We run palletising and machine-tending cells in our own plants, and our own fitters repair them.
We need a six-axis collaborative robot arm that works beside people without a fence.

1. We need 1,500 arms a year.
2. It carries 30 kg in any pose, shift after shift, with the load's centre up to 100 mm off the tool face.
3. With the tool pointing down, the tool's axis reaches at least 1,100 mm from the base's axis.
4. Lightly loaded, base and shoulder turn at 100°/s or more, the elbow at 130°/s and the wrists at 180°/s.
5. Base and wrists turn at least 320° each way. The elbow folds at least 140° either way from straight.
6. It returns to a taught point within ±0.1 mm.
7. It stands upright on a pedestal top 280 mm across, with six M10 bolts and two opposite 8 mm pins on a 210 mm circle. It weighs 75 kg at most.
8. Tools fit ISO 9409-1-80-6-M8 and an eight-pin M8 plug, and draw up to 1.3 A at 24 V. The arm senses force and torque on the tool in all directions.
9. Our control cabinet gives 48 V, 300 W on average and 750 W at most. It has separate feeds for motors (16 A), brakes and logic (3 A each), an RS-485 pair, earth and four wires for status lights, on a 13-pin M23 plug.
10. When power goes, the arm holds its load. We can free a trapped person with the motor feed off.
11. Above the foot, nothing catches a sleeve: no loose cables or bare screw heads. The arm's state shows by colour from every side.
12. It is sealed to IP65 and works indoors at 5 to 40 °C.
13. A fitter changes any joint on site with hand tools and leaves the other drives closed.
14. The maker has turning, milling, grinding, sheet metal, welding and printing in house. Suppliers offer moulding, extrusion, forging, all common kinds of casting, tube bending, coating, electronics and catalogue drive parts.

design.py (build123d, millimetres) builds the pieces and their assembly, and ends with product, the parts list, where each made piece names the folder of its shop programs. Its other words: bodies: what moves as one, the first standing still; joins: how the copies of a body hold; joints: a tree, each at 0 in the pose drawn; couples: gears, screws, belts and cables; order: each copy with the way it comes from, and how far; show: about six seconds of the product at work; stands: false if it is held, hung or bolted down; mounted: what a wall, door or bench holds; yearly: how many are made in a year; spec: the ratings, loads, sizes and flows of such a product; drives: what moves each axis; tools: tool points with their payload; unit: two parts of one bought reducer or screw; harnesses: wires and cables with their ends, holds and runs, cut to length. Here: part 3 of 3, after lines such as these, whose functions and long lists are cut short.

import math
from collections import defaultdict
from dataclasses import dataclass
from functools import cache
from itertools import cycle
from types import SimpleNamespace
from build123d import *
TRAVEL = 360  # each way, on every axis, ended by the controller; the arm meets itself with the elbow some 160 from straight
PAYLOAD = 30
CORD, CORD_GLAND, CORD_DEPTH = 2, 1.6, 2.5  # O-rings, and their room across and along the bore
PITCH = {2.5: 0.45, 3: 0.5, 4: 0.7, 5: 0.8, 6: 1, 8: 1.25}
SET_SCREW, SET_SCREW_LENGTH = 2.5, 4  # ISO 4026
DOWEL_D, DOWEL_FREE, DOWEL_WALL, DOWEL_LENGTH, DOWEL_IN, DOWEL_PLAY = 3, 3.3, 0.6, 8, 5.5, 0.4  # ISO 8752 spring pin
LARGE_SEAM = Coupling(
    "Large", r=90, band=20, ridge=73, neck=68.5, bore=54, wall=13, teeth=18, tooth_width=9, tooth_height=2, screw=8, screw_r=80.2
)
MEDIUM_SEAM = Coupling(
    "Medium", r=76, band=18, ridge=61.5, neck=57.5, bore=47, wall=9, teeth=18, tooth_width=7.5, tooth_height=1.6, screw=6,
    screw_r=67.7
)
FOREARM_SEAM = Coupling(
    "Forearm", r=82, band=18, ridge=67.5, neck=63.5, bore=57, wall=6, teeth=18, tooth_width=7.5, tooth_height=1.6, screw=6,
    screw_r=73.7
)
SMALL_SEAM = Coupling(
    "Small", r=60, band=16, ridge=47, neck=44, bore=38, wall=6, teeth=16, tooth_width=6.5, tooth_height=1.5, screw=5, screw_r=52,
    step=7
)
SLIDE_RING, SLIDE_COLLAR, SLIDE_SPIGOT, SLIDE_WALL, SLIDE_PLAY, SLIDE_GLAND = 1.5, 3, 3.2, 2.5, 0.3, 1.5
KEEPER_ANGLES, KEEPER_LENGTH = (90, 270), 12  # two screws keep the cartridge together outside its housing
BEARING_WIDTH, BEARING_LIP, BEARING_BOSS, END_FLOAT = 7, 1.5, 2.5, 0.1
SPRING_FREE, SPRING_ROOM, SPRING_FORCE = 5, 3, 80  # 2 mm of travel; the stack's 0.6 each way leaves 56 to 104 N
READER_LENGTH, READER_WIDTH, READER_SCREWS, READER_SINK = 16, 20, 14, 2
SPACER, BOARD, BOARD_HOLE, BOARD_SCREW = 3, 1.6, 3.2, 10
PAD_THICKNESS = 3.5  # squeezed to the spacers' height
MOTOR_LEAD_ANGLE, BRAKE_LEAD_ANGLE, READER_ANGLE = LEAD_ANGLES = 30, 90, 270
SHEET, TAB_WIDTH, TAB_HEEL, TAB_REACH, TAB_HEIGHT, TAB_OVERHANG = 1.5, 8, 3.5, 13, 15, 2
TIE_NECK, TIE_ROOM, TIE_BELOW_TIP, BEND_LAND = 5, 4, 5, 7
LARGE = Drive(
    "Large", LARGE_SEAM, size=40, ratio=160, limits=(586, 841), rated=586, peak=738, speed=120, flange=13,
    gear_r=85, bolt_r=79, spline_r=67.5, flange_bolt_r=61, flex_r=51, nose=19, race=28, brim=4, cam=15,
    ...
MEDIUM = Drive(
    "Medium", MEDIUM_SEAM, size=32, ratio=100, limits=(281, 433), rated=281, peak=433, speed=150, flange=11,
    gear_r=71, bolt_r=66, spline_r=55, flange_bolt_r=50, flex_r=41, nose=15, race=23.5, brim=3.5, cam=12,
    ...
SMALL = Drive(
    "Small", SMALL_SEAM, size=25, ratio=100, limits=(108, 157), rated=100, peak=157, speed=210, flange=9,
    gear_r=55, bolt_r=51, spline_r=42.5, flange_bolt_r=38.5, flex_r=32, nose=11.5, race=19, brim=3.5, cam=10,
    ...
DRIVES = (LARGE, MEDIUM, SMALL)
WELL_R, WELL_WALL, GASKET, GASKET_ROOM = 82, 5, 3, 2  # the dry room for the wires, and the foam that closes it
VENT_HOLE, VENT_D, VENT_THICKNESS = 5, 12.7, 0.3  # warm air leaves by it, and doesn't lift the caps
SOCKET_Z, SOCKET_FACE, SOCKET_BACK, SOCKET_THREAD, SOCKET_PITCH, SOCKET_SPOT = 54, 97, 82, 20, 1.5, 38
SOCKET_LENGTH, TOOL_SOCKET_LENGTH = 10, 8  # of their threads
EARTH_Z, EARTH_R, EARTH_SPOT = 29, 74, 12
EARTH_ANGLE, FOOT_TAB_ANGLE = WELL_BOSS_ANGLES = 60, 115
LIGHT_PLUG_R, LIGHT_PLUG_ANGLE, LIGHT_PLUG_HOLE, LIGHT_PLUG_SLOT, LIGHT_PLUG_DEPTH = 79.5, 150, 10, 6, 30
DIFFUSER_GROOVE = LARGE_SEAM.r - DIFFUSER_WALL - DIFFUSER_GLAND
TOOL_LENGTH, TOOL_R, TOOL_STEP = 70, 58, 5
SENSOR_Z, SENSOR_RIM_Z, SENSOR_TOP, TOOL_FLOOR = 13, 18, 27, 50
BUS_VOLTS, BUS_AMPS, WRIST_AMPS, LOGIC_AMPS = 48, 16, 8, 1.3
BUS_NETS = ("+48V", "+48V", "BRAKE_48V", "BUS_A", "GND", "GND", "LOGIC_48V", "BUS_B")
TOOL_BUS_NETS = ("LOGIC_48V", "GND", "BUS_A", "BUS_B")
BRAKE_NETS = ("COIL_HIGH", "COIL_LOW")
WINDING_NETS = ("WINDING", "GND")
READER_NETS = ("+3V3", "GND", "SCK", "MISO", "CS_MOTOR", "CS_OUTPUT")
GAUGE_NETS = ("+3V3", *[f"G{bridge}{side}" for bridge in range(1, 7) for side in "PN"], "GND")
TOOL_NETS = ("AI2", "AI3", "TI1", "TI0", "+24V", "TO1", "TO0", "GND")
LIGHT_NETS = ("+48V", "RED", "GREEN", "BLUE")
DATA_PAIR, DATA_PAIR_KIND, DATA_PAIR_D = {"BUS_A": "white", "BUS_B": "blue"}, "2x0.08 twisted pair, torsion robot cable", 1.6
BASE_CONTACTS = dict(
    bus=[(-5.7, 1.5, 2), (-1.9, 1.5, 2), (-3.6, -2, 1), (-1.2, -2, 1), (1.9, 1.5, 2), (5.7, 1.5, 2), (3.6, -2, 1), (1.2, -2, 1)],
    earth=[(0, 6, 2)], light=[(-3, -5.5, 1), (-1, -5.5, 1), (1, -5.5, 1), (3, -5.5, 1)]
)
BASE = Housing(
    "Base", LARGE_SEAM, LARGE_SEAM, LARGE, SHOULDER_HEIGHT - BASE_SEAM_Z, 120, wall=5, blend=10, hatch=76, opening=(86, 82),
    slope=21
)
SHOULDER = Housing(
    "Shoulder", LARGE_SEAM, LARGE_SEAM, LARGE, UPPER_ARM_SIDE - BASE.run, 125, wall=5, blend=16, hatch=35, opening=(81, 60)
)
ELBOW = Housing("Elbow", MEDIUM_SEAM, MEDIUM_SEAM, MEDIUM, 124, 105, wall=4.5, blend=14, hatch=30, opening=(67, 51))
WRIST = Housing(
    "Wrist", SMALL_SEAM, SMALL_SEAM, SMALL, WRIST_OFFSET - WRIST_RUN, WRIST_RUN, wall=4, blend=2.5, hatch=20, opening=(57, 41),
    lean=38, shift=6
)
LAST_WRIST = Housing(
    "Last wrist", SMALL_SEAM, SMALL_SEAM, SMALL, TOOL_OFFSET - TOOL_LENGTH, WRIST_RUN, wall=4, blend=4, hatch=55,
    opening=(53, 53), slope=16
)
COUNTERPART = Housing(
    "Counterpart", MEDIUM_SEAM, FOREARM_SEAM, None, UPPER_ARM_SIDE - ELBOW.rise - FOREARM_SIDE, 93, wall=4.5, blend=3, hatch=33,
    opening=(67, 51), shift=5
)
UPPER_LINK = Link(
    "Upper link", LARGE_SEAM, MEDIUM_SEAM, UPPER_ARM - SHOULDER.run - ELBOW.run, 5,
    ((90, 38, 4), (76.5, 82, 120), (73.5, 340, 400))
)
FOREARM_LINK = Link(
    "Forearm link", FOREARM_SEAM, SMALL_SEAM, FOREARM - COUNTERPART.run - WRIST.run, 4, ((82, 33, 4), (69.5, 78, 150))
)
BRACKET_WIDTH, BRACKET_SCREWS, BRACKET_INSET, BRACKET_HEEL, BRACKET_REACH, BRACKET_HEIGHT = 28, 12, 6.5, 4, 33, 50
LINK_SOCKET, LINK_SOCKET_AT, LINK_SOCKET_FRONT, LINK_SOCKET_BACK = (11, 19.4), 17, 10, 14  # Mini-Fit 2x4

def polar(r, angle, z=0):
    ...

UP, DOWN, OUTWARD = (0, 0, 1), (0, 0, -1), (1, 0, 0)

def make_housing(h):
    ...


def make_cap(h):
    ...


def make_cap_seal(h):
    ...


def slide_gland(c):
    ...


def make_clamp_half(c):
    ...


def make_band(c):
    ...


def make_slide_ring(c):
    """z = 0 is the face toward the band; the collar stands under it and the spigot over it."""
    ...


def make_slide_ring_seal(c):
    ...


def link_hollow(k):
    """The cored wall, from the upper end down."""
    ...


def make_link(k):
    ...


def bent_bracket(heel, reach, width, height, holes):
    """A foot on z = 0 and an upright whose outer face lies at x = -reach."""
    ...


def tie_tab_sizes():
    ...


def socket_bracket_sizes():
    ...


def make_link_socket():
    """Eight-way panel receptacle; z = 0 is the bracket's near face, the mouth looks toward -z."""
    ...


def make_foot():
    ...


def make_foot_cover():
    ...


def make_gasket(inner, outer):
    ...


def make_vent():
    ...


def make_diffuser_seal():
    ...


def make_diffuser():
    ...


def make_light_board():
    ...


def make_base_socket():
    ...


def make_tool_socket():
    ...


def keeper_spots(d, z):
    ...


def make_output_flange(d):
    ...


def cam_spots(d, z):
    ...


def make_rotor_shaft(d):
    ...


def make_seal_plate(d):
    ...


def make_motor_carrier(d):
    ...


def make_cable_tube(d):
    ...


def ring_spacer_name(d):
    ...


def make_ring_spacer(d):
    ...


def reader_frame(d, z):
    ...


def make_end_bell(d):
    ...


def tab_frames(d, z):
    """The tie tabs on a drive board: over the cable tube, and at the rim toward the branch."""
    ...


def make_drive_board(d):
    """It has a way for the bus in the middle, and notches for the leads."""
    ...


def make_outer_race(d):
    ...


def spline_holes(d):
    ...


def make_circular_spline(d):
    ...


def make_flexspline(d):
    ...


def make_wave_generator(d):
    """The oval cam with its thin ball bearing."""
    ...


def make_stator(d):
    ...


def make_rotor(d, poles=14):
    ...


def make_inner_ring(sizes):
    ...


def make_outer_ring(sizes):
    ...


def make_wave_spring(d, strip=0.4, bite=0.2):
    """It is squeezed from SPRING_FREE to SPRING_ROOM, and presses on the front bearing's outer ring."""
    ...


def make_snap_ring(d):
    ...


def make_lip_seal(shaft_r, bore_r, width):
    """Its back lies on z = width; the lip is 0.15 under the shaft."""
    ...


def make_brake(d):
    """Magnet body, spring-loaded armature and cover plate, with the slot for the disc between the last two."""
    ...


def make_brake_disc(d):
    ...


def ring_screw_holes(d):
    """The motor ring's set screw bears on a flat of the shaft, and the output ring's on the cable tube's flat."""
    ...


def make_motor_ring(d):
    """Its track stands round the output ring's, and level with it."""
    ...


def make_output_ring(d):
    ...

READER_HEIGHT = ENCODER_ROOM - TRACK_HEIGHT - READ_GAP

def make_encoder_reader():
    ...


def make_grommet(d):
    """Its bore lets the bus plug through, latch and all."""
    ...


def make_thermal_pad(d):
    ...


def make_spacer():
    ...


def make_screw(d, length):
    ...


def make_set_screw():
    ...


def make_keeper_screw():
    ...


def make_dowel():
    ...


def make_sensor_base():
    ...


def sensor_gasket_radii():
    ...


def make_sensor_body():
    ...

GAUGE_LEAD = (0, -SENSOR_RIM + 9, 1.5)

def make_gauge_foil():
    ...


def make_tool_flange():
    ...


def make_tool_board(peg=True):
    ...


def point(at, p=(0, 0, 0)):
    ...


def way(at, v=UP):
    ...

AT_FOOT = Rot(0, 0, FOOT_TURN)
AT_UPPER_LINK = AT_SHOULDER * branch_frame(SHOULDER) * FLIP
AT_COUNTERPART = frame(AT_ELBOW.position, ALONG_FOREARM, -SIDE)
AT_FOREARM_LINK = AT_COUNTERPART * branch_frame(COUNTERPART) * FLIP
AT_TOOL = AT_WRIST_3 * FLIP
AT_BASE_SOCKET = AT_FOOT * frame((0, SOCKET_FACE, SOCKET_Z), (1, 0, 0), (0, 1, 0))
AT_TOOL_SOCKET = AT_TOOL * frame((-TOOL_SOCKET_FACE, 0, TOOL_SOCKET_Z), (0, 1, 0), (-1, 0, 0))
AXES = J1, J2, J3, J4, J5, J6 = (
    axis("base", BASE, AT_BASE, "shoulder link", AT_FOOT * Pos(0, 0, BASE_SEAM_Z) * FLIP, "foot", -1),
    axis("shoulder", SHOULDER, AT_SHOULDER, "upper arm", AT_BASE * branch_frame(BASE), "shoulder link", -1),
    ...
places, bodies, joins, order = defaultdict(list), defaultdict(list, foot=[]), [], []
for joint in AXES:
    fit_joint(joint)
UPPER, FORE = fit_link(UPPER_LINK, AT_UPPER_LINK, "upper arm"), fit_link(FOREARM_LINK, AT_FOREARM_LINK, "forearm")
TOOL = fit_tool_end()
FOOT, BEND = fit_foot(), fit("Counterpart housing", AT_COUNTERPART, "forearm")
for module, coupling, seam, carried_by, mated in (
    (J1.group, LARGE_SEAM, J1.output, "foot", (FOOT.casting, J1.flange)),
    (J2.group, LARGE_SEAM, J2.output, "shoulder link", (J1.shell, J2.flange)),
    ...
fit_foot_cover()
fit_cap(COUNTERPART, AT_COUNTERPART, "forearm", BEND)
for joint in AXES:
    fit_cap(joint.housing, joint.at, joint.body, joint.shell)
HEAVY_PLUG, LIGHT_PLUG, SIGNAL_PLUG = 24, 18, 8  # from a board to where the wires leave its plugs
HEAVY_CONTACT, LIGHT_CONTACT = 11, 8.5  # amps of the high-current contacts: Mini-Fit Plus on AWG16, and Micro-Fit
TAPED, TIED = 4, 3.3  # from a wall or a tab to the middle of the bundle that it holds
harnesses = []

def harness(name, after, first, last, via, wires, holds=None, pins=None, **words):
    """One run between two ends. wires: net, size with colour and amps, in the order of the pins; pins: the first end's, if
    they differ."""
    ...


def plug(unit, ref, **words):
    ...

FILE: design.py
def is_heavy(d, socket):
    """Mini-Fit as far as the elbow's branch, Micro-Fit beyond."""
    return d is LARGE or (d is MEDIUM and socket != "tube")


def socket_nets(d, socket):
    """The motor rail leaves the elbow's board through the wrists' fuse."""
    return ["WRIST_48V" if (d, socket, net) == (MEDIUM, "tube", "+48V") else net for net in BUS_NETS]


def bus_plug(j, socket, **words):
    amps = HEAVY_CONTACT if is_heavy(j.drive, socket) else LIGHT_CONTACT
    return plug(j, "J1" if socket == "tube" else "J2", keyed="by coded housings", amps=amps, **words)


def lead(copy, at, p, out, row, pitch):
    # Bought units come with their wires; at the base and link sockets these are crimped to the contacts
    return {"on": copy, "by": "lead", "at": point(at, p), "out": way(at, out), "row": way(at, row), "pitch": pitch}


def bus(size, amps, joints, nets=BUS_NETS):
    """amps: the motor rail's limit or fuse, on its two wires a pole. joints: those that lie further on, with their brakes."""
    brakes = round(sum(j.drive.brake_amps for j in joints), 2)
    motors, back = (f"{size} silicone red", amps / 2), round((amps + brakes + LOGIC_AMPS) / nets.count("GND"), 2)
    wires = {
        "+48V": motors, "WRIST_48V": motors, "GND": (f"{size} silicone black", back),
        "BRAKE_48V": ("AWG24 silicone orange", brakes), "LOGIC_48V": ("AWG24 silicone violet", LOGIC_AMPS),
        **{net: (colour, 0.06) for net, colour in DATA_PAIR.items()}
    }
    return [(net, *wires[net]) for net in nets]


def signals(nets, size, amps):
    colours = ("white", "brown", "green", "yellow", "grey", "pink", "blue", "red")
    return [(net, f"{size} {colour}", amps) for net, colour in zip(nets, cycle(colours))]


def tie(tab, off=TIED, **words):
    neck = point(tab.at, (-TAB_REACH - off, 0, TAB_HEIGHT - TIE_BELOW_TIP))
    return {"tie": tab.copy, "at": neck, "along": way(tab.at), **words}


def arch(j, socket, to):
    """From a plug on the drive board, over and down toward the point to."""
    d = j.drive
    height = SIGNAL_PLUG if socket in ("brake", "reader", "winding") else HEAVY_PLUG if is_heavy(d, socket) else LIGHT_PLUG
    start, end = Vector(*d.plugs[socket]), Vector(*to[:2])
    top, rise = Vector(0, 0, d.board_z + BOARD + height), Vector(0, 0, (end - start).length * 0.4)
    return [point(j.at, (start + end) / 2 + top + rise), point(j.at, end + top)]


def down_the_tube(j, to_tab, onward):
    """From the plug to the tie over the cable tube, and along the axis."""
    over = point(tab_frames(j.drive, 0)[0], (-TAB_REACH - TIED, 0, 0))
    along = [point(j.at, (0, 0, z)) for z in (j.drive.end_z, j.drive.race_z, -8)]
    return [to_tab, *arch(j, "tube", over), "rear tie", onward, *along]


def wire_joint(j, motor, brake, encoder, thermistor=None):
    d, at, name = j.drive, j.at, j.name.capitalize()
    x, y, _ = polar(d.lead_r, MOTOR_LEAD_ANGLE)
    winding = lead(j.stator, at, (x, y, d.stack_z + d.stack + d.coil), UP, polar(1, MOTOR_LEAD_ANGLE + 90), 0.3 * d.lead_hole)
    phases = [(net, f"{d.wire} {colour}", d.amps) for net, colour in zip("UVW", ("brown", "black", "grey"))]
    harness(
        f"{name} motor lead", j.wired_after, plug(j, "J3", fitted_in_place=True), winding,
        [motor, *arch(j, "motor", (x, y)), point(at, (x, y, d.roof_z))], phases
    )
    if thermistor is not None:
        x, y, _ = polar(d.lead_r + d.lead_hole / 3, MOTOR_LEAD_ANGLE)
        bead = lead(j.stator, at, (x, y, d.stack_z + d.stack + d.coil), UP, polar(1, MOTOR_LEAD_ANGLE + 90), 1)
        harness(
            f"{name} thermistor lead", j.wired_after, plug(j, "J6"), bead,
            [thermistor, *arch(j, "winding", (x, y)), point(at, (x, y, d.roof_z))], signals(WINDING_NETS, "AWG28 PTFE", 0.01)
        )
    coil = lead(j.brake, at, polar(d.lead_r, BRAKE_LEAD_ANGLE, d.encoder_z), UP, (1, 0, 0), 1.4)
    notch = polar(d.notch_r, BRAKE_LEAD_ANGLE, d.board_z)
    harness(
        f"{name} brake lead", j.wired_after, plug(j, "J4"), coil, [brake, *arch(j, "brake", notch), point(at, notch)],
        signals(BRAKE_NETS, "AWG26 silicone", d.brake_amps)
    )
    head = lead(j.reader, at * reader_frame(d, d.roof_z), (READER_LENGTH / 2, 0, 1.2 - READER_HEIGHT), (1, 0, 0), (0, 1, 0), 1)
    notch = polar(d.notch_r, READER_ANGLE, d.board_z)
    harness(
        f"{name} encoder lead", j.wired_after, plug(j, "J5"), head, [encoder, *arch(j, "reader", notch), point(at, notch)],
        signals(READER_NETS, "AWG28 PTFE", 0.05)
    )


def wire_across(j, to, lengths, wires):
    """Through one joint's cable tube into the branch of the next, and in a loop up to the tie at that board's rim."""
    h, (x, y, z) = to.housing, point(tab_frames(to.drive, to.drive.board_z)[1], (-TAB_REACH - TIED, 0, 0))
    low = min(h.rise, z) - h.barrel.r * 0.38
    loop = [point(to.at, p) for p in (((h.run + x) / 2, 0, h.rise - 8), (x + 7, y / 2, low), (x, y, low + 15))]
    via = [*down_the_tube(j, *lengths[:2]), *loop, "front tie", lengths[2], arch(to, "branch", (x, y))[0]]
    joined = max(j, to, key=AXES.index).group
    harness(
        f"Bus, {j.name} to {to.name}", to.housed, bus_plug(j, "tube", after=joined), bus_plug(to, "branch"), via, wires,
        {"rear tie": tie(j.tabs[0], after=joined), "front tie": tie(to.tabs[1])}
    )


def wire_link(k, link, at, before, socket, way_in, after, shares, lengths, wires):
    """To the socket on the link's bracket, and from there along the link to the next joint."""
    mouth = {
        "on": link.socket, "by": "Mini-Fit 2x4", "at": point(link.socket_at, (0, 0, -LINK_SOCKET_FRONT)), "out": way(at, DOWN),
        "row": way(at, (0, 1, 0)), "amps": HEAVY_CONTACT
    }
    neck = point(link.seat, (SHEET + TIED - BRACKET_REACH, 0, BRACKET_HEIGHT - TIE_BELOW_TIP))
    ties = {"front tie": {"tie": link.bracket, "at": neck, "along": way(at)}}
    ties |= {"rear tie": tie(before.tabs[0])} if socket == "tube" else {}
    harness(
        f"Bus, {before.name} to {k.name.lower()}", link.group, bus_plug(before, socket), mouth,
        [*way_in, "front tie", lengths[0]], wires, ties
    )
    back = lead(link.socket, link.socket_at, (0, 0, LINK_SOCKET_BACK), UP, (0, 1, 0), 2.4)
    low, high = (Vector(r - TAPED, 0, z) for r, z, *_ in link_hollow(k)[-3:-5:-1])
    spots = [low + (high - low) * share for share in shares] + [(k.upper.bore - TAPED, 0, k.length - k.upper.band / 2 - 2)]
    holds = {
        f"tape {n}": {"by": "tape", "on": link.tube, "at": point(at, spot), "along": way(at)} for n, spot in enumerate(spots, 1)
    }
    via = [item for pair in zip(lengths[1:], holds) for item in pair]
    via += [lengths[-1], arch(after, "branch", (after.drive.throat + 8, -8))[0]]
    onward = [(net if net == there else f"{net}>{there}", *wire) for (net, *wire), there in zip(wires, BUS_NETS)]
    harness(
        f"Bus, {k.name.lower()} to {after.name}", link.socket, back, bus_plug(after, "branch", after=after.group), via, onward,
        holds, cover="braid"
    )


def base_lead(name):
    spots = [Vector(x, y, -SOCKET_LENGTH) for x, y, _ in BASE_CONTACTS[name]]
    end = lead(FOOT.socket, AT_BASE_SOCKET, sum(spots, Vector()) / len(spots), DOWN, (1, 0, 0), 2)
    return end | {"pins": {str(pin): point(AT_BASE_SOCKET, spot) for pin, spot in enumerate(spots, 1)}}


LEAD_LENGTHS = {LARGE: (120, 58, 58, 80), MEDIUM: (110, 54, 48), SMALL: (90, 45, 39)}  # motor, brake, encoder, thermistor
for joint in AXES:
    wire_joint(joint, *LEAD_LENGTHS[joint.drive])
under_the_tab = [point(FOOT.tab.at, (-TAB_REACH - 10, -12, -12)), point(AT_FOOT, (0, SOCKET_BACK - 28, SOCKET_Z - 10))]
harness(
    "Bus, socket to base", J1.group, bus_plug(J1, "tube"), base_lead("bus"),
    [*down_the_tube(J1, 62, 303), "front tie", 105, *under_the_tab], bus("AWG16", BUS_AMPS, AXES),
    {"rear tie": tie(J1.tabs[0]), "front tie": tie(FOOT.tab)}
)
wire_across(J2, J1, (62, 310, 56), bus("AWG16", BUS_AMPS, AXES[1:]))
to_elbow, to_wrists = bus("AWG16", BUS_AMPS, AXES[2:]), bus("AWG20", WRIST_AMPS, AXES[3:], socket_nets(MEDIUM, "tube"))
wire_link(UPPER_LINK, UPPER, AT_UPPER_LINK, J2, "branch", [60], J3, (0.25, 0.75), (27, 128, 131, 129, 88), to_elbow)
round_the_bend = [*down_the_tube(J3, 48, 312), point(AT_COUNTERPART, (10, 0, COUNTERPART.rise))]
wire_link(FOREARM_LINK, FORE, AT_FOREARM_LINK, J3, "tube", round_the_bend, J4, (0.5,), (27, 137, 85, 75), to_wrists)
wire_across(J4, J5, (42, 222, 38), bus("AWG20", WRIST_AMPS, AXES[4:]))
wire_across(J5, J6, (42, 226, 40), bus("AWG20", WRIST_AMPS, AXES[5:]))
harness(
    "Bus, wrist 3 to tool", TOOL.wired_after, bus_plug(J6, "tube", after=TOOL.group), plug(TOOL, "J1"),
    [*down_the_tube(J6, 44, 163), "front tie", 19], bus("AWG24", 0, (), TOOL_BUS_NETS),
    {"rear tie": tie(J6.tabs[0], TIED / 2, after=TOOL.group), "front tie": tie(TOOL.tab, TIED / 2)},
    [BUS_NETS.index(net) + 1 for net in TOOL_BUS_NETS]
)

earth = {
    "on": FOOT.earth, "by": "ring M4", "at": point(AT_FOOT, polar(EARTH_R, EARTH_ANGLE, EARTH_Z + 1)),
    "out": way(AT_FOOT, polar(-1, EARTH_ANGLE - 30)), "row": DOWN
}
harness(
    "Earth", FOOT.earth, base_lead("earth"), earth, [62, point(AT_FOOT, (3, SOCKET_BACK - 25, EARTH_Z + 10))],
    [("PE", "AWG16 silicone green-yellow", 0)]
)
# Long enough to plug in before the board is screwed down; the slack is then taped to the well's wall.
under_the_ring = point(AT_FOOT, polar(LIGHT_PLUG_R - 8, LIGHT_PLUG_ANGLE, SOCKET_Z + 20))
slack = {
    "by": "tape", "on": FOOT.casting, "at": point(AT_FOOT, polar(WELL_R - TAPED, LIGHT_PLUG_ANGLE - 5, EARTH_Z)),
    "along": way(AT_FOOT, polar(1, LIGHT_PLUG_ANGLE + 85)), "after": FOOT.board
}
harness(
    "Light ring lead", FOOT.earth, plug(FOOT, "J1"), base_lead("light"), [88, under_the_ring, "tape", 104],
    signals(LIGHT_NETS, "AWG26 silicone", 0.03), {"tape": slack}
)
tool_socket = lead(TOOL.socket, AT_TOOL_SOCKET, (0, 0, -TOOL_SOCKET_LENGTH), DOWN, (1, 0, 0), 0.8)
foil = lead(TOOL.gauges, AT_TOOL * Pos(0, 0, SENSOR_TOP), GAUGE_LEAD, UP, (0, 1, 0), 0.8)
harness(
    "Tool socket lead", TOOL.wired_after, plug(TOOL, "J2", fitted_in_place=True), tool_socket, [40],
    [(net, size, 1.5 if net in ("+24V", "GND") else amps) for net, size, amps in signals(TOOL_NETS, "AWG24 PTFE", 0.3)]
)
harness("Gauge lead", TOOL.wired_after, plug(TOOL, "J3"), foil, [78], signals(GAUGE_NETS, "AWG30 PTFE", 0.02))


# ================================================================ list of pieces
# All A356 is in the T6 temper, and 42CrMo4 comes quenched and tempered
GREY, BLUE, SATIN = "#6b6c6e paint", "#9fd0fa plastic", "aluminium"
SCREWS = (
    (2.5, 6), (3, 8), (3, 10), (3, 12), (3, 16), (3, 30), (3, 35), (4, 8), (4, 12), (4, 16), (4, 35), (5, 12), (5, 20), (5, 45),
    (6, 16), (6, 20), (6, 50), (8, 20)
)
pieces = {}


def made(name, material, finish):
    pieces[name] = {"folder": name.lower().replace(" ", "_"), "material": material, "finish": finish}


def bought(name, what, material, finish, grams, **more):
    pieces[name] = {"bought": what, "material": material, "finish": finish, "grams": grams, **more}


def threads(spots, d, length, male=False, pitch=None, along=UP):
    ends = [(list(spot), list(Vector(spot) + Vector(along) * length)) for spot in spots]
    return [{"male": male, "d": d, "pitch": pitch or PITCH[d], "from": start, "to": end} for start, end in ends]


def flange_metal(c):
    return ("aluminium 7075-T6", "aluminium") if c is SMALL_SEAM else ("alloy steel 42CrMo4", "blackened steel")


def list_drive(d):
    n, g = d.name, d.grams
    gear = f"strain wave reducer size {d.size}, {d.ratio}:1, {d.limits[0]} / {d.limits[1]} Nm, hat type with crossed rollers"
    motor = f"frameless servo motor {2 * d.stator_r:g} x {d.stack:g}, {BUS_VOLTS} V, {d.motor}"
    brake = f"spring-applied disc brake {2 * d.brake_r:g} mm, {d.holding:g} Nm, 48 V"
    bearing = f"deep groove ball bearing {d.bearing}-2RS C3, {2 * d.journal_r:g} x {2 * d.bearing_r:g} x {BEARING_WIDTH}"
    bore, seat, width = d.tube_bearing_sizes
    tube_bearing = f"thin ball bearing {d.tube_bearing}-ZZ, {2 * bore:g} x {2 * seat:g} x {width}"
    made(f"{n} output flange", *flange_metal(d.seam))
    made(f"{n} rotor shaft", "alloy steel 42CrMo4", "steel")
    made(f"{n} seal plate", "aluminium 6061-T6", "aluminium")
    made(f"{n} motor carrier", "aluminium 6061-T6", "aluminium")
    made(f"{n} cable tube", "aluminium 6061-T6", "aluminium")
    made(ring_spacer_name(d), "aluminium 6061-T6", "aluminium")
    made(f"{n} end bell", "aluminium 6061-T6", "aluminium")
    made(f"{n} drive board", "FR4", "green plastic")
    made(f"{n} slide ring", "acetal (POM)", "#dcdcdc plastic")
    bought(f"{n} crossed roller race", gear, "steel", "steel", g["race"])
    bought(
        f"{n} circular spline", gear, "steel", "steel", g["spline"],
        threads=threads(spline_holes(d).spots, d.screw, spline_holes(d).depth)
    )
    bought(f"{n} flexspline", gear, "steel", "steel", g["flex"], threads=threads(keeper_spots(d, d.plate_z), 3, -d.brim))
    bought(f"{n} wave generator", gear, "steel", "steel", g["cam"], threads=threads(cam_spots(d, d.collar_z), 3, -7))
    bought(f"{n} stator", motor, "steel", "copper", g["stator"])
    bought(f"{n} rotor", motor, "steel", "nickel", g["rotor"])
    bought(f"{n} brake", brake, "steel", "zinc steel", g["brake"])
    bought(f"{n} brake disc", brake, "steel", "blackened steel", g["disc"])
    bought(f"{n} bearing inner ring", bearing, "steel", "steel", round(0.6 * d.journal_r))
    bought(f"{n} bearing outer ring", bearing, "steel", "steel", round(0.8 * d.bearing_r))
    bought(f"{n} tube bearing inner ring", tube_bearing, "steel", "steel", round(0.2 * bore))
    bought(f"{n} tube bearing outer ring", tube_bearing, "steel", "steel", round(0.3 * seat))
    spring = f"bearing preload wave spring {2 * d.bearing_r:g} mm, free height {SPRING_FREE}, {SPRING_FORCE} N at {SPRING_ROOM}"
    bought(f"{n} wave spring", spring, "spring steel", "blackened steel", round(d.bearing_r / 22, 1), flexible=True)
    cord = f"NBR O-ring, bore {round(2 * (slide_gland(d.seam) - SLIDE_GLAND) - CORD)}, cord {CORD}"
    bought(f"{n} slide ring seal", cord, "rubber NBR", "black rubber", round(d.seam.r / 45))
    bought(
        f"{n} snap ring", f"snap ring for a {2 * d.journal_r:g} mm shaft, circlip without lugs", "spring steel",
        "blackened steel", round(d.journal_r / 7, 1), flexible=True
    )
    for seal, shaft, (outer, width) in (("input", d.land_r, d.input_seal), ("output", d.spline_r, d.output_seal)):
        bought(
            f"{n} {seal} seal", f"radial lip seal {2 * shaft:g} x {2 * outer:g} x {width} FKM", "rubber FKM", "#5a3a2a rubber",
            round(outer * width / 20)
        )
    seats = d.motor_ring_r, d.output_ring_r
    for name, bits, seat, grams, hole in zip(("motor", "output"), (17, 20), seats, (15, 8), ring_screw_holes(d)):
        bought(
            f"{n} {name} encoder ring", f"absolute magnetic encoder ring on a set screw hub, {bits} bit, bore {2 * seat:g}",
            "aluminium", "blackened steel", grams, threads=threads(hole.spots, hole.d, hole.depth, along=hole.way)
        )
    bought(f"{n} grommet", f"sleeve grommet for a {2 * d.way_r:g} mm bore", "rubber EPDM", "black rubber", 1)
    pad = f"self-adhesive thermal gap pad, 6 W/mK, {d.pad[2]} x {d.pad[3]} x {PAD_THICKNESS}"
    bought(f"{n} thermal pad", pad, "silicone", "#c9a0b4 rubber", 4)


def list_housing(h):
    cap = f"{h.name} {'lid' if h.slope else 'cap'}"
    made(f"{h.name} housing", "aluminium A356", GREY)
    made(cap, "PC-ABS", GREY.replace("paint", "plastic") if h.slope else BLUE)
    bought(f"{cap} seal", f"NBR O-ring, bore {sum(h.opening)}, cord {CORD}, laid oval", "rubber NBR", "black rubber", 1)


for drive in DRIVES:
    list_drive(drive)
for housing in (BASE, SHOULDER, ELBOW, COUNTERPART, WRIST, LAST_WRIST):
    list_housing(housing)
for coupling in (LARGE_SEAM, MEDIUM_SEAM, FOREARM_SEAM, SMALL_SEAM):
    made(f"{coupling.name} clamp half", "alloy steel 42CrMo4", "blackened steel")
    made(f"{coupling.name} band", "rubber EPDM", "black rubber")
for casting in ("Foot", UPPER_LINK.name, FOREARM_LINK.name):
    made(casting, "aluminium A356", SATIN)
made("Foot cover", "aluminium 5052-H32", "aluminium")
made("Foot gasket", "foam", "black rubber")  # closed-cell EPDM with an adhesive back
made("Socket bracket", "aluminium 5052-H32", "aluminium")
made("Tie tab", "aluminium 5052-H32", "aluminium")
made("Diffuser", "PC", "#aee8fb plastic")
made("Light board", "FR4", "white plastic")
made("Tool board", "FR4", "green plastic")
made("Sensor base", "aluminium 7075-T6", "aluminium")
made("Sensor gasket", "foam", "black rubber")  # very soft closed-cell silicone, 15 kPa as fitted
made("Sensor body", "aluminium 7075-T6", "aluminium")
made("Tool flange", "aluminium 6061-T6", SATIN)
bought(
    "Encoder reader", "two-track magnetic encoder read head with brass inserts, SPI, 3.3 V", "PBT-GF30", "black plastic", 4,
    threads=threads([(0, s * READER_SCREWS / 2, 0) for s in (1, -1)], 2.5, -READER_HEIGHT)
)
bought("Board spacer", "aluminium spacer 3.2 x 6 x 3", "aluminium", "aluminium", 0.2)
bought("Diffuser seal", f"NBR O-ring, bore {2 * DIFFUSER_GROOVE - CORD:g}, cord {CORD}", "rubber NBR", "black rubber", 2)
bought("Vent membrane", f"self-adhesive vent membrane on a polyester backing, {VENT_D} mm, IP67", "PET", "white plastic", 0.1)
bought("Dowel", f"slotted spring pin ISO 8752, {DOWEL_D} x {DOWEL_LENGTH}", "spring steel", "blackened steel", 0.3, flexible=True)
bought("Gauge foil", "strain gauge foil for aluminium, six full bridges of 1 kOhm, with leads", "PET", "#c8862b plastic", 1)
bought("Link socket", "Mini-Fit 2x4 panel receptacle with snap ears and high-current contacts", "PA6", "white plastic", 5)
bought(
    "Base socket", "M23 hybrid panel socket, 13 pins (4 power + PE + 8 signal), 28 A, IP67, M20x1.5 mount with its seal", "brass",
    "nickel", 70, threads=threads([(0, 0, 0)], SOCKET_THREAD, -SOCKET_LENGTH, True, SOCKET_PITCH)
)
bought(
    "Tool socket", "M8 panel socket, 8 pins, IP67, with its seal and leads", "brass", "nickel", 6,
    threads=threads([(0, 0, 0)], 8, -TOOL_SOCKET_LENGTH, True, 1)
)
# Every screw goes in with thread locker. Gears, clamps and sensor are tightened to 2 Nm (M3), 4 (M4), 9 (M5), 15 (M6) and
# 35 (M8), the wrists' clamps to 7; brakes, end bells, boards, brackets and cover to 0.8 Nm, and the set screws to 0.2.
pieces |= {f"Screw M{d}x{length}": {"bought": f"ISO4762 M{d}x{length} 12.9"} for d, length in SCREWS}
pieces |= {"Keeper screw": {"bought": f"ISO10642 M3x{KEEPER_LENGTH}"}}
pieces |= {"Set screw": {"bought": f"ISO4026 M{SET_SCREW}x{SET_SCREW_LENGTH}"}}


def copies(piece, shape):
    return [at * shape for at in places[piece]]


if __name__ == "__main__":
    assembly = Compound(
        children=[
            *copies("Foot", make_foot()),  # Foot
            *copies("Foot cover", make_foot_cover()),  # Foot cover
            *copies("Foot gasket", make_gasket(WELL_R, WELL_R + WELL_WALL)),  # Foot gasket
            *copies("Vent membrane", make_vent()),  # Vent membrane
            *copies("Diffuser", make_diffuser()),  # Diffuser
            *copies("Diffuser seal", make_diffuser_seal()),  # Diffuser seal
            *copies("Light board", make_light_board()),  # Light board
            *copies("Base socket", make_base_socket()),  # Base socket
            *copies("Base housing", make_housing(BASE)),  # Base housing
            *copies("Base lid", make_cap(BASE)),  # Base lid
            *copies("Base lid seal", make_cap_seal(BASE)),  # Base lid seal
            *copies("Shoulder housing", make_housing(SHOULDER)),  # Shoulder housing
            *copies("Shoulder cap", make_cap(SHOULDER)),  # Shoulder cap
            *copies("Shoulder cap seal", make_cap_seal(SHOULDER)),  # Shoulder cap seal
            *copies("Elbow housing", make_housing(ELBOW)),  # Elbow housing
            *copies("Elbow cap", make_cap(ELBOW)),  # Elbow cap
            *copies("Elbow cap seal", make_cap_seal(ELBOW)),  # Elbow cap seal
            *copies("Counterpart housing", make_housing(COUNTERPART)),  # Counterpart housing
            *copies("Counterpart cap", make_cap(COUNTERPART)),  # Counterpart cap
            *copies("Counterpart cap seal", make_cap_seal(COUNTERPART)),  # Counterpart cap seal
            *copies("Wrist housing", make_housing(WRIST)),  # Wrist housing
            *copies("Wrist cap", make_cap(WRIST)),  # Wrist cap
            *copies("Wrist cap seal", make_cap_seal(WRIST)),  # Wrist cap seal
            *copies("Last wrist housing", make_housing(LAST_WRIST)),  # Last wrist housing
            *copies("Last wrist lid", make_cap(LAST_WRIST)),  # Last wrist lid
            *copies("Last wrist lid seal", make_cap_seal(LAST_WRIST)),  # Last wrist lid seal
            *copies("Upper link", make_link(UPPER_LINK)),  # Upper link
            *copies("Forearm link", make_link(FOREARM_LINK)),  # Forearm link
            *copies("Socket bracket", bent_bracket(*socket_bracket_sizes())),  # Socket bracket
            *copies("Tie tab", bent_bracket(*tie_tab_sizes())),  # Tie tab
            *copies("Link socket", make_link_socket()),  # Link socket
            *copies("Large clamp half", make_clamp_half(LARGE_SEAM)),  # Large clamp half
            *copies("Large band", make_band(LARGE_SEAM)),  # Large band
            *copies("Medium clamp half", make_clamp_half(MEDIUM_SEAM)),  # Medium clamp half
            *copies("Medium band", make_band(MEDIUM_SEAM)),  # Medium band
            *copies("Forearm clamp half", make_clamp_half(FOREARM_SEAM)),  # Forearm clamp half
            *copies("Forearm band", make_band(FOREARM_SEAM)),  # Forearm band
            *copies("Small clamp half", make_clamp_half(SMALL_SEAM)),  # Small clamp half
            *copies("Small band", make_band(SMALL_SEAM)),  # Small band
            *copies("Large slide ring", make_slide_ring(LARGE_SEAM)),  # Large slide ring
            *copies("Large slide ring seal", make_slide_ring_seal(LARGE_SEAM)),  # Large slide ring seal
            *copies("Large output flange", make_output_flange(LARGE)),  # Large output flange
            *copies("Large crossed roller race", make_outer_race(LARGE)),  # Large crossed roller race
            *copies("Large circular spline", make_circular_spline(LARGE)),  # Large circular spline
            *copies("Large flexspline", make_flexspline(LARGE)),  # Large flexspline
            *copies("Large wave generator", make_wave_generator(LARGE)),  # Large wave generator
            *copies("Large rotor shaft", make_rotor_shaft(LARGE)),  # Large rotor shaft
            *copies("Large seal plate", make_seal_plate(LARGE)),  # Large seal plate
            *copies("Large motor carrier", make_motor_carrier(LARGE)),  # Large motor carrier
            *copies("Large stator", make_stator(LARGE)),  # Large stator
            *copies("Large rotor", make_rotor(LARGE)),  # Large rotor
            *copies("Large wave spring", make_wave_spring(LARGE)),  # Large wave spring
            *copies("Large snap ring", make_snap_ring(LARGE)),  # Large snap ring
            *copies("Large brake", make_brake(LARGE)),  # Large brake
            *copies("Large brake disc", make_brake_disc(LARGE)),  # Large brake disc
            *copies("Large motor encoder ring", make_motor_ring(LARGE)),  # Large motor encoder ring
            *copies("Large output encoder ring", make_output_ring(LARGE)),  # Large output encoder ring
            *copies("Large cable tube", make_cable_tube(LARGE)),  # Large cable tube
            *copies("Large grommet", make_grommet(LARGE)),  # Large grommet
            *copies("Large end bell", make_end_bell(LARGE)),  # Large end bell
            *copies("Large thermal pad", make_thermal_pad(LARGE)),  # Large thermal pad
            *copies("Large drive board", make_drive_board(LARGE)),  # Large drive board
            *copies("Large bearing inner ring", make_inner_ring(LARGE.shaft_bearing_sizes)),  # Large bearing inner ring
            *copies("Large bearing outer ring", make_outer_ring(LARGE.shaft_bearing_sizes)),  # Large bearing outer ring
            *copies("Large tube bearing inner ring", make_inner_ring(LARGE.tube_bearing_sizes)),  # Large tube bearing inner ring
            *copies("Large tube bearing outer ring", make_outer_ring(LARGE.tube_bearing_sizes)),  # Large tube bearing outer ring
            *copies("Large input seal", make_lip_seal(LARGE.land_r, *LARGE.input_seal)),  # Large input seal
            *copies("Large output seal", make_lip_seal(LARGE.spline_r, *LARGE.output_seal)),  # Large output seal
            *copies("Medium slide ring", make_slide_ring(MEDIUM_SEAM)),  # Medium slide ring
            *copies("Medium slide ring seal", make_slide_ring_seal(MEDIUM_SEAM)),  # Medium slide ring seal
            *copies("Medium output flange", make_output_flange(MEDIUM)),  # Medium output flange
            *copies("Medium crossed roller race", make_outer_race(MEDIUM)),  # Medium crossed roller race
            *copies("Medium circular spline", make_circular_spline(MEDIUM)),  # Medium circular spline
            *copies("Medium flexspline", make_flexspline(MEDIUM)),  # Medium flexspline
            *copies("Medium wave generator", make_wave_generator(MEDIUM)),  # Medium wave generator
            *copies("Medium rotor shaft", make_rotor_shaft(MEDIUM)),  # Medium rotor shaft
            *copies("Medium seal plate", make_seal_plate(MEDIUM)),  # Medium seal plate
            *copies("Medium motor carrier", make_motor_carrier(MEDIUM)),  # Medium motor carrier
            *copies("Medium stator", make_stator(MEDIUM)),  # Medium stator
            *copies("Medium rotor", make_rotor(MEDIUM)),  # Medium rotor
            *copies("Medium wave spring", make_wave_spring(MEDIUM)),  # Medium wave spring
            *copies("Medium snap ring", make_snap_ring(MEDIUM)),  # Medium snap ring
            *copies("Medium brake", make_brake(MEDIUM)),  # Medium brake
            *copies("Medium brake disc", make_brake_disc(MEDIUM)),  # Medium brake disc
            *copies("Medium motor encoder ring", make_motor_ring(MEDIUM)),  # Medium motor encoder ring
            *copies("Medium output encoder ring", make_output_ring(MEDIUM)),  # Medium output encoder ring
            *copies("Medium cable tube", make_cable_tube(MEDIUM)),  # Medium cable tube
            *copies("Medium grommet", make_grommet(MEDIUM)),  # Medium grommet
            *copies("Medium end bell", make_end_bell(MEDIUM)),  # Medium end bell
            *copies("Medium thermal pad", make_thermal_pad(MEDIUM)),  # Medium thermal pad
            *copies("Medium drive board", make_drive_board(MEDIUM)),  # Medium drive board
            *copies("Medium bearing inner ring", make_inner_ring(MEDIUM.shaft_bearing_sizes)),  # Medium bearing inner ring
            *copies("Medium bearing outer ring", make_outer_ring(MEDIUM.shaft_bearing_sizes)),  # Medium bearing outer ring
            *copies("Medium tube bearing inner ring", make_inner_ring(MEDIUM.tube_bearing_sizes)),  # Medium tube bearing inner ring
            *copies("Medium tube bearing outer ring", make_outer_ring(MEDIUM.tube_bearing_sizes)),  # Medium tube bearing outer ring
            *copies("Medium input seal", make_lip_seal(MEDIUM.land_r, *MEDIUM.input_seal)),  # Medium input seal
            *copies("Medium output seal", make_lip_seal(MEDIUM.spline_r, *MEDIUM.output_seal)),  # Medium output seal
            *copies("Small slide ring", make_slide_ring(SMALL_SEAM)),  # Small slide ring
            *copies("Small slide ring seal", make_slide_ring_seal(SMALL_SEAM)),  # Small slide ring seal
            *copies("Small output flange", make_output_flange(SMALL)),  # Small output flange
            *copies("Small crossed roller race", make_outer_race(SMALL)),  # Small crossed roller race
            *copies("Small circular spline", make_circular_spline(SMALL)),  # Small circular spline
            *copies("Small flexspline", make_flexspline(SMALL)),  # Small flexspline
            *copies("Small wave generator", make_wave_generator(SMALL)),  # Small wave generator
            *copies("Small rotor shaft", make_rotor_shaft(SMALL)),  # Small rotor shaft
            *copies("Small seal plate", make_seal_plate(SMALL)),  # Small seal plate
            *copies("Small motor carrier", make_motor_carrier(SMALL)),  # Small motor carrier
            *copies("Small stator", make_stator(SMALL)),  # Small stator
            *copies("Small rotor", make_rotor(SMALL)),  # Small rotor
            *copies("Small wave spring", make_wave_spring(SMALL)),  # Small wave spring
            *copies("Small snap ring", make_snap_ring(SMALL)),  # Small snap ring
            *copies("Small brake", make_brake(SMALL)),  # Small brake
            *copies("Small brake disc", make_brake_disc(SMALL)),  # Small brake disc
            *copies("Small motor encoder ring", make_motor_ring(SMALL)),  # Small motor encoder ring
            *copies("Small output encoder ring", make_output_ring(SMALL)),  # Small output encoder ring
            *copies("Small cable tube", make_cable_tube(SMALL)),  # Small cable tube
            *copies("Small grommet", make_grommet(SMALL)),  # Small grommet
            *copies("Small end bell", make_end_bell(SMALL)),  # Small end bell
            *copies("Small thermal pad", make_thermal_pad(SMALL)),  # Small thermal pad
            *copies("Small drive board", make_drive_board(SMALL)),  # Small drive board
            *copies("Small bearing inner ring", make_inner_ring(SMALL.shaft_bearing_sizes)),  # Small bearing inner ring
            *copies("Small bearing outer ring", make_outer_ring(SMALL.shaft_bearing_sizes)),  # Small bearing outer ring
            *copies("Small tube bearing inner ring", make_inner_ring(SMALL.tube_bearing_sizes)),  # Small tube bearing inner ring
            *copies("Small tube bearing outer ring", make_outer_ring(SMALL.tube_bearing_sizes)),  # Small tube bearing outer ring
            *copies("Small input seal", make_lip_seal(SMALL.land_r, *SMALL.input_seal)),  # Small input seal
            *copies("Small output seal", make_lip_seal(SMALL.spline_r, *SMALL.output_seal)),  # Small output seal
            *copies("Wide ring spacer", make_ring_spacer(LARGE)),  # Wide ring spacer
            *copies("Narrow ring spacer", make_ring_spacer(SMALL)),  # Narrow ring spacer
            *copies("Encoder reader", make_encoder_reader()),  # Encoder reader
            *copies("Sensor base", make_sensor_base()),  # Sensor base
            *copies("Sensor gasket", make_gasket(*sensor_gasket_radii())),  # Sensor gasket
            *copies("Sensor body", make_sensor_body()),  # Sensor body
            *copies("Gauge foil", make_gauge_foil()),  # Gauge foil
            *copies("Tool flange", make_tool_flange()),  # Tool flange
            *copies("Tool board", make_tool_board()),  # Tool board
            *copies("Tool socket", make_tool_socket()),  # Tool socket
            *copies("Board spacer", make_spacer()),  # Board spacer
            *copies("Keeper screw", make_keeper_screw()),  # Keeper screw
            *copies("Dowel", make_dowel()),  # Dowel
            *copies("Set screw", make_set_screw()),  # Set screw
            *copies("Screw M2.5x6", make_screw(2.5, 6)),  # Screw M2.5x6
            *copies("Screw M3x8", make_screw(3, 8)),  # Screw M3x8
            *copies("Screw M3x10", make_screw(3, 10)),  # Screw M3x10
            *copies("Screw M3x12", make_screw(3, 12)),  # Screw M3x12
            *copies("Screw M3x16", make_screw(3, 16)),  # Screw M3x16
            *copies("Screw M3x30", make_screw(3, 30)),  # Screw M3x30
            *copies("Screw M3x35", make_screw(3, 35)),  # Screw M3x35
            *copies("Screw M4x8", make_screw(4, 8)),  # Screw M4x8
            *copies("Screw M4x12", make_screw(4, 12)),  # Screw M4x12
            *copies("Screw M4x16", make_screw(4, 16)),  # Screw M4x16
            *copies("Screw M4x35", make_screw(4, 35)),  # Screw M4x35
            *copies("Screw M5x12", make_screw(5, 12)),  # Screw M5x12
            *copies("Screw M5x20", make_screw(5, 20)),  # Screw M5x20
            *copies("Screw M5x45", make_screw(5, 45)),  # Screw M5x45
            *copies("Screw M6x16", make_screw(6, 16)),  # Screw M6x16
            *copies("Screw M6x20", make_screw(6, 20)),  # Screw M6x20
            *copies("Screw M6x50", make_screw(6, 50)),  # Screw M6x50
            *copies("Screw M8x20", make_screw(8, 20)),  # Screw M8x20
        ]
    )

product = {
    "name": "Six-axis collaborative robot arm, 30 kg",
    "yearly": 1500,
    "pieces": pieces,
    "bodies": dict(bodies),
    "joins": joins,
    "joints": [
        *[
            {
                "name": j.name, "type": "hinge", "on": on, "moves": moves,
                "at": point(j.at, (0, 0, j.drive.brim_z - j.drive.race / 2)), "axis": way(j.at), "range": [-TRAVEL, TRAVEL]
            }
            for j in AXES
            for on, moves in [(j.body, j.output_body)[:: j.sense]]
        ],
        *[
            {
                "name": j.rotor, "type": "hinge", "on": j.body, "moves": j.rotor,
                "at": point(j.at, (0, 0, j.drive.end_z + BEARING_WIDTH / 2)), "axis": way(j.at)
            }
            for j in AXES
        ],
    ],
    "couples": [
        {"follows": j.rotor, "drive": j.name, "ratio": j.sense * (j.drive.ratio + 1), "between": [j.cam, j.driven], "unit": True}
        for j in AXES
    ],
    "drives": [
        {
            "joint": j.name, "by": [j.stator, j.magnets], "rated": j.drive.rated, "peak": j.drive.peak, "speed": j.drive.speed,
            "brake": True
        }
        for j in AXES
    ],
    "tools": [{"on": "Tool flange-1", "at": point(AT_TOOL, (0, 0, TOOL_LENGTH)), "payload_kg": PAYLOAD}],
    "harnesses": harnesses,
    "order": order,
    "show": [
        {"move": {"base": -70, "shoulder": 62, "elbow": -22, "wrist 1": 5, "wrist 2": 0, "wrist 3": -180}, "seconds": 1.3},
        {"move": {"shoulder": 30, "elbow": -30, "wrist 1": -35}, "seconds": 0.7},
        {"move": {"base": 110, "wrist 3": 180}, "seconds": 2.2},
        {"move": {"shoulder": 52, "elbow": -17, "wrist 1": 0}, "seconds": 0.7},
        {"move": {"base": 50, "shoulder": 15, "elbow": -35, "wrist 1": 20, "wrist 2": 90, "wrist 3": 90}, "seconds": 0.9},
        {"move": {j.name: 0 for j in AXES}, "seconds": 0.9},
    ],
    "stands": False,
    "mounted": [FOOT.casting],
    "spec": {
        "grams": 63500,  # with the cable to the control box
        "volts": BUS_VOLTS, "watts": 300, "ip": 65,
        "loads": [{"on": "Tool flange-1", "newtons": 10 * PAYLOAD, "way": DOWN}],
        "mates": [[FOOT.casting, "PCD 210"], ["Tool flange-1", "PCD 80"]]
    },
}
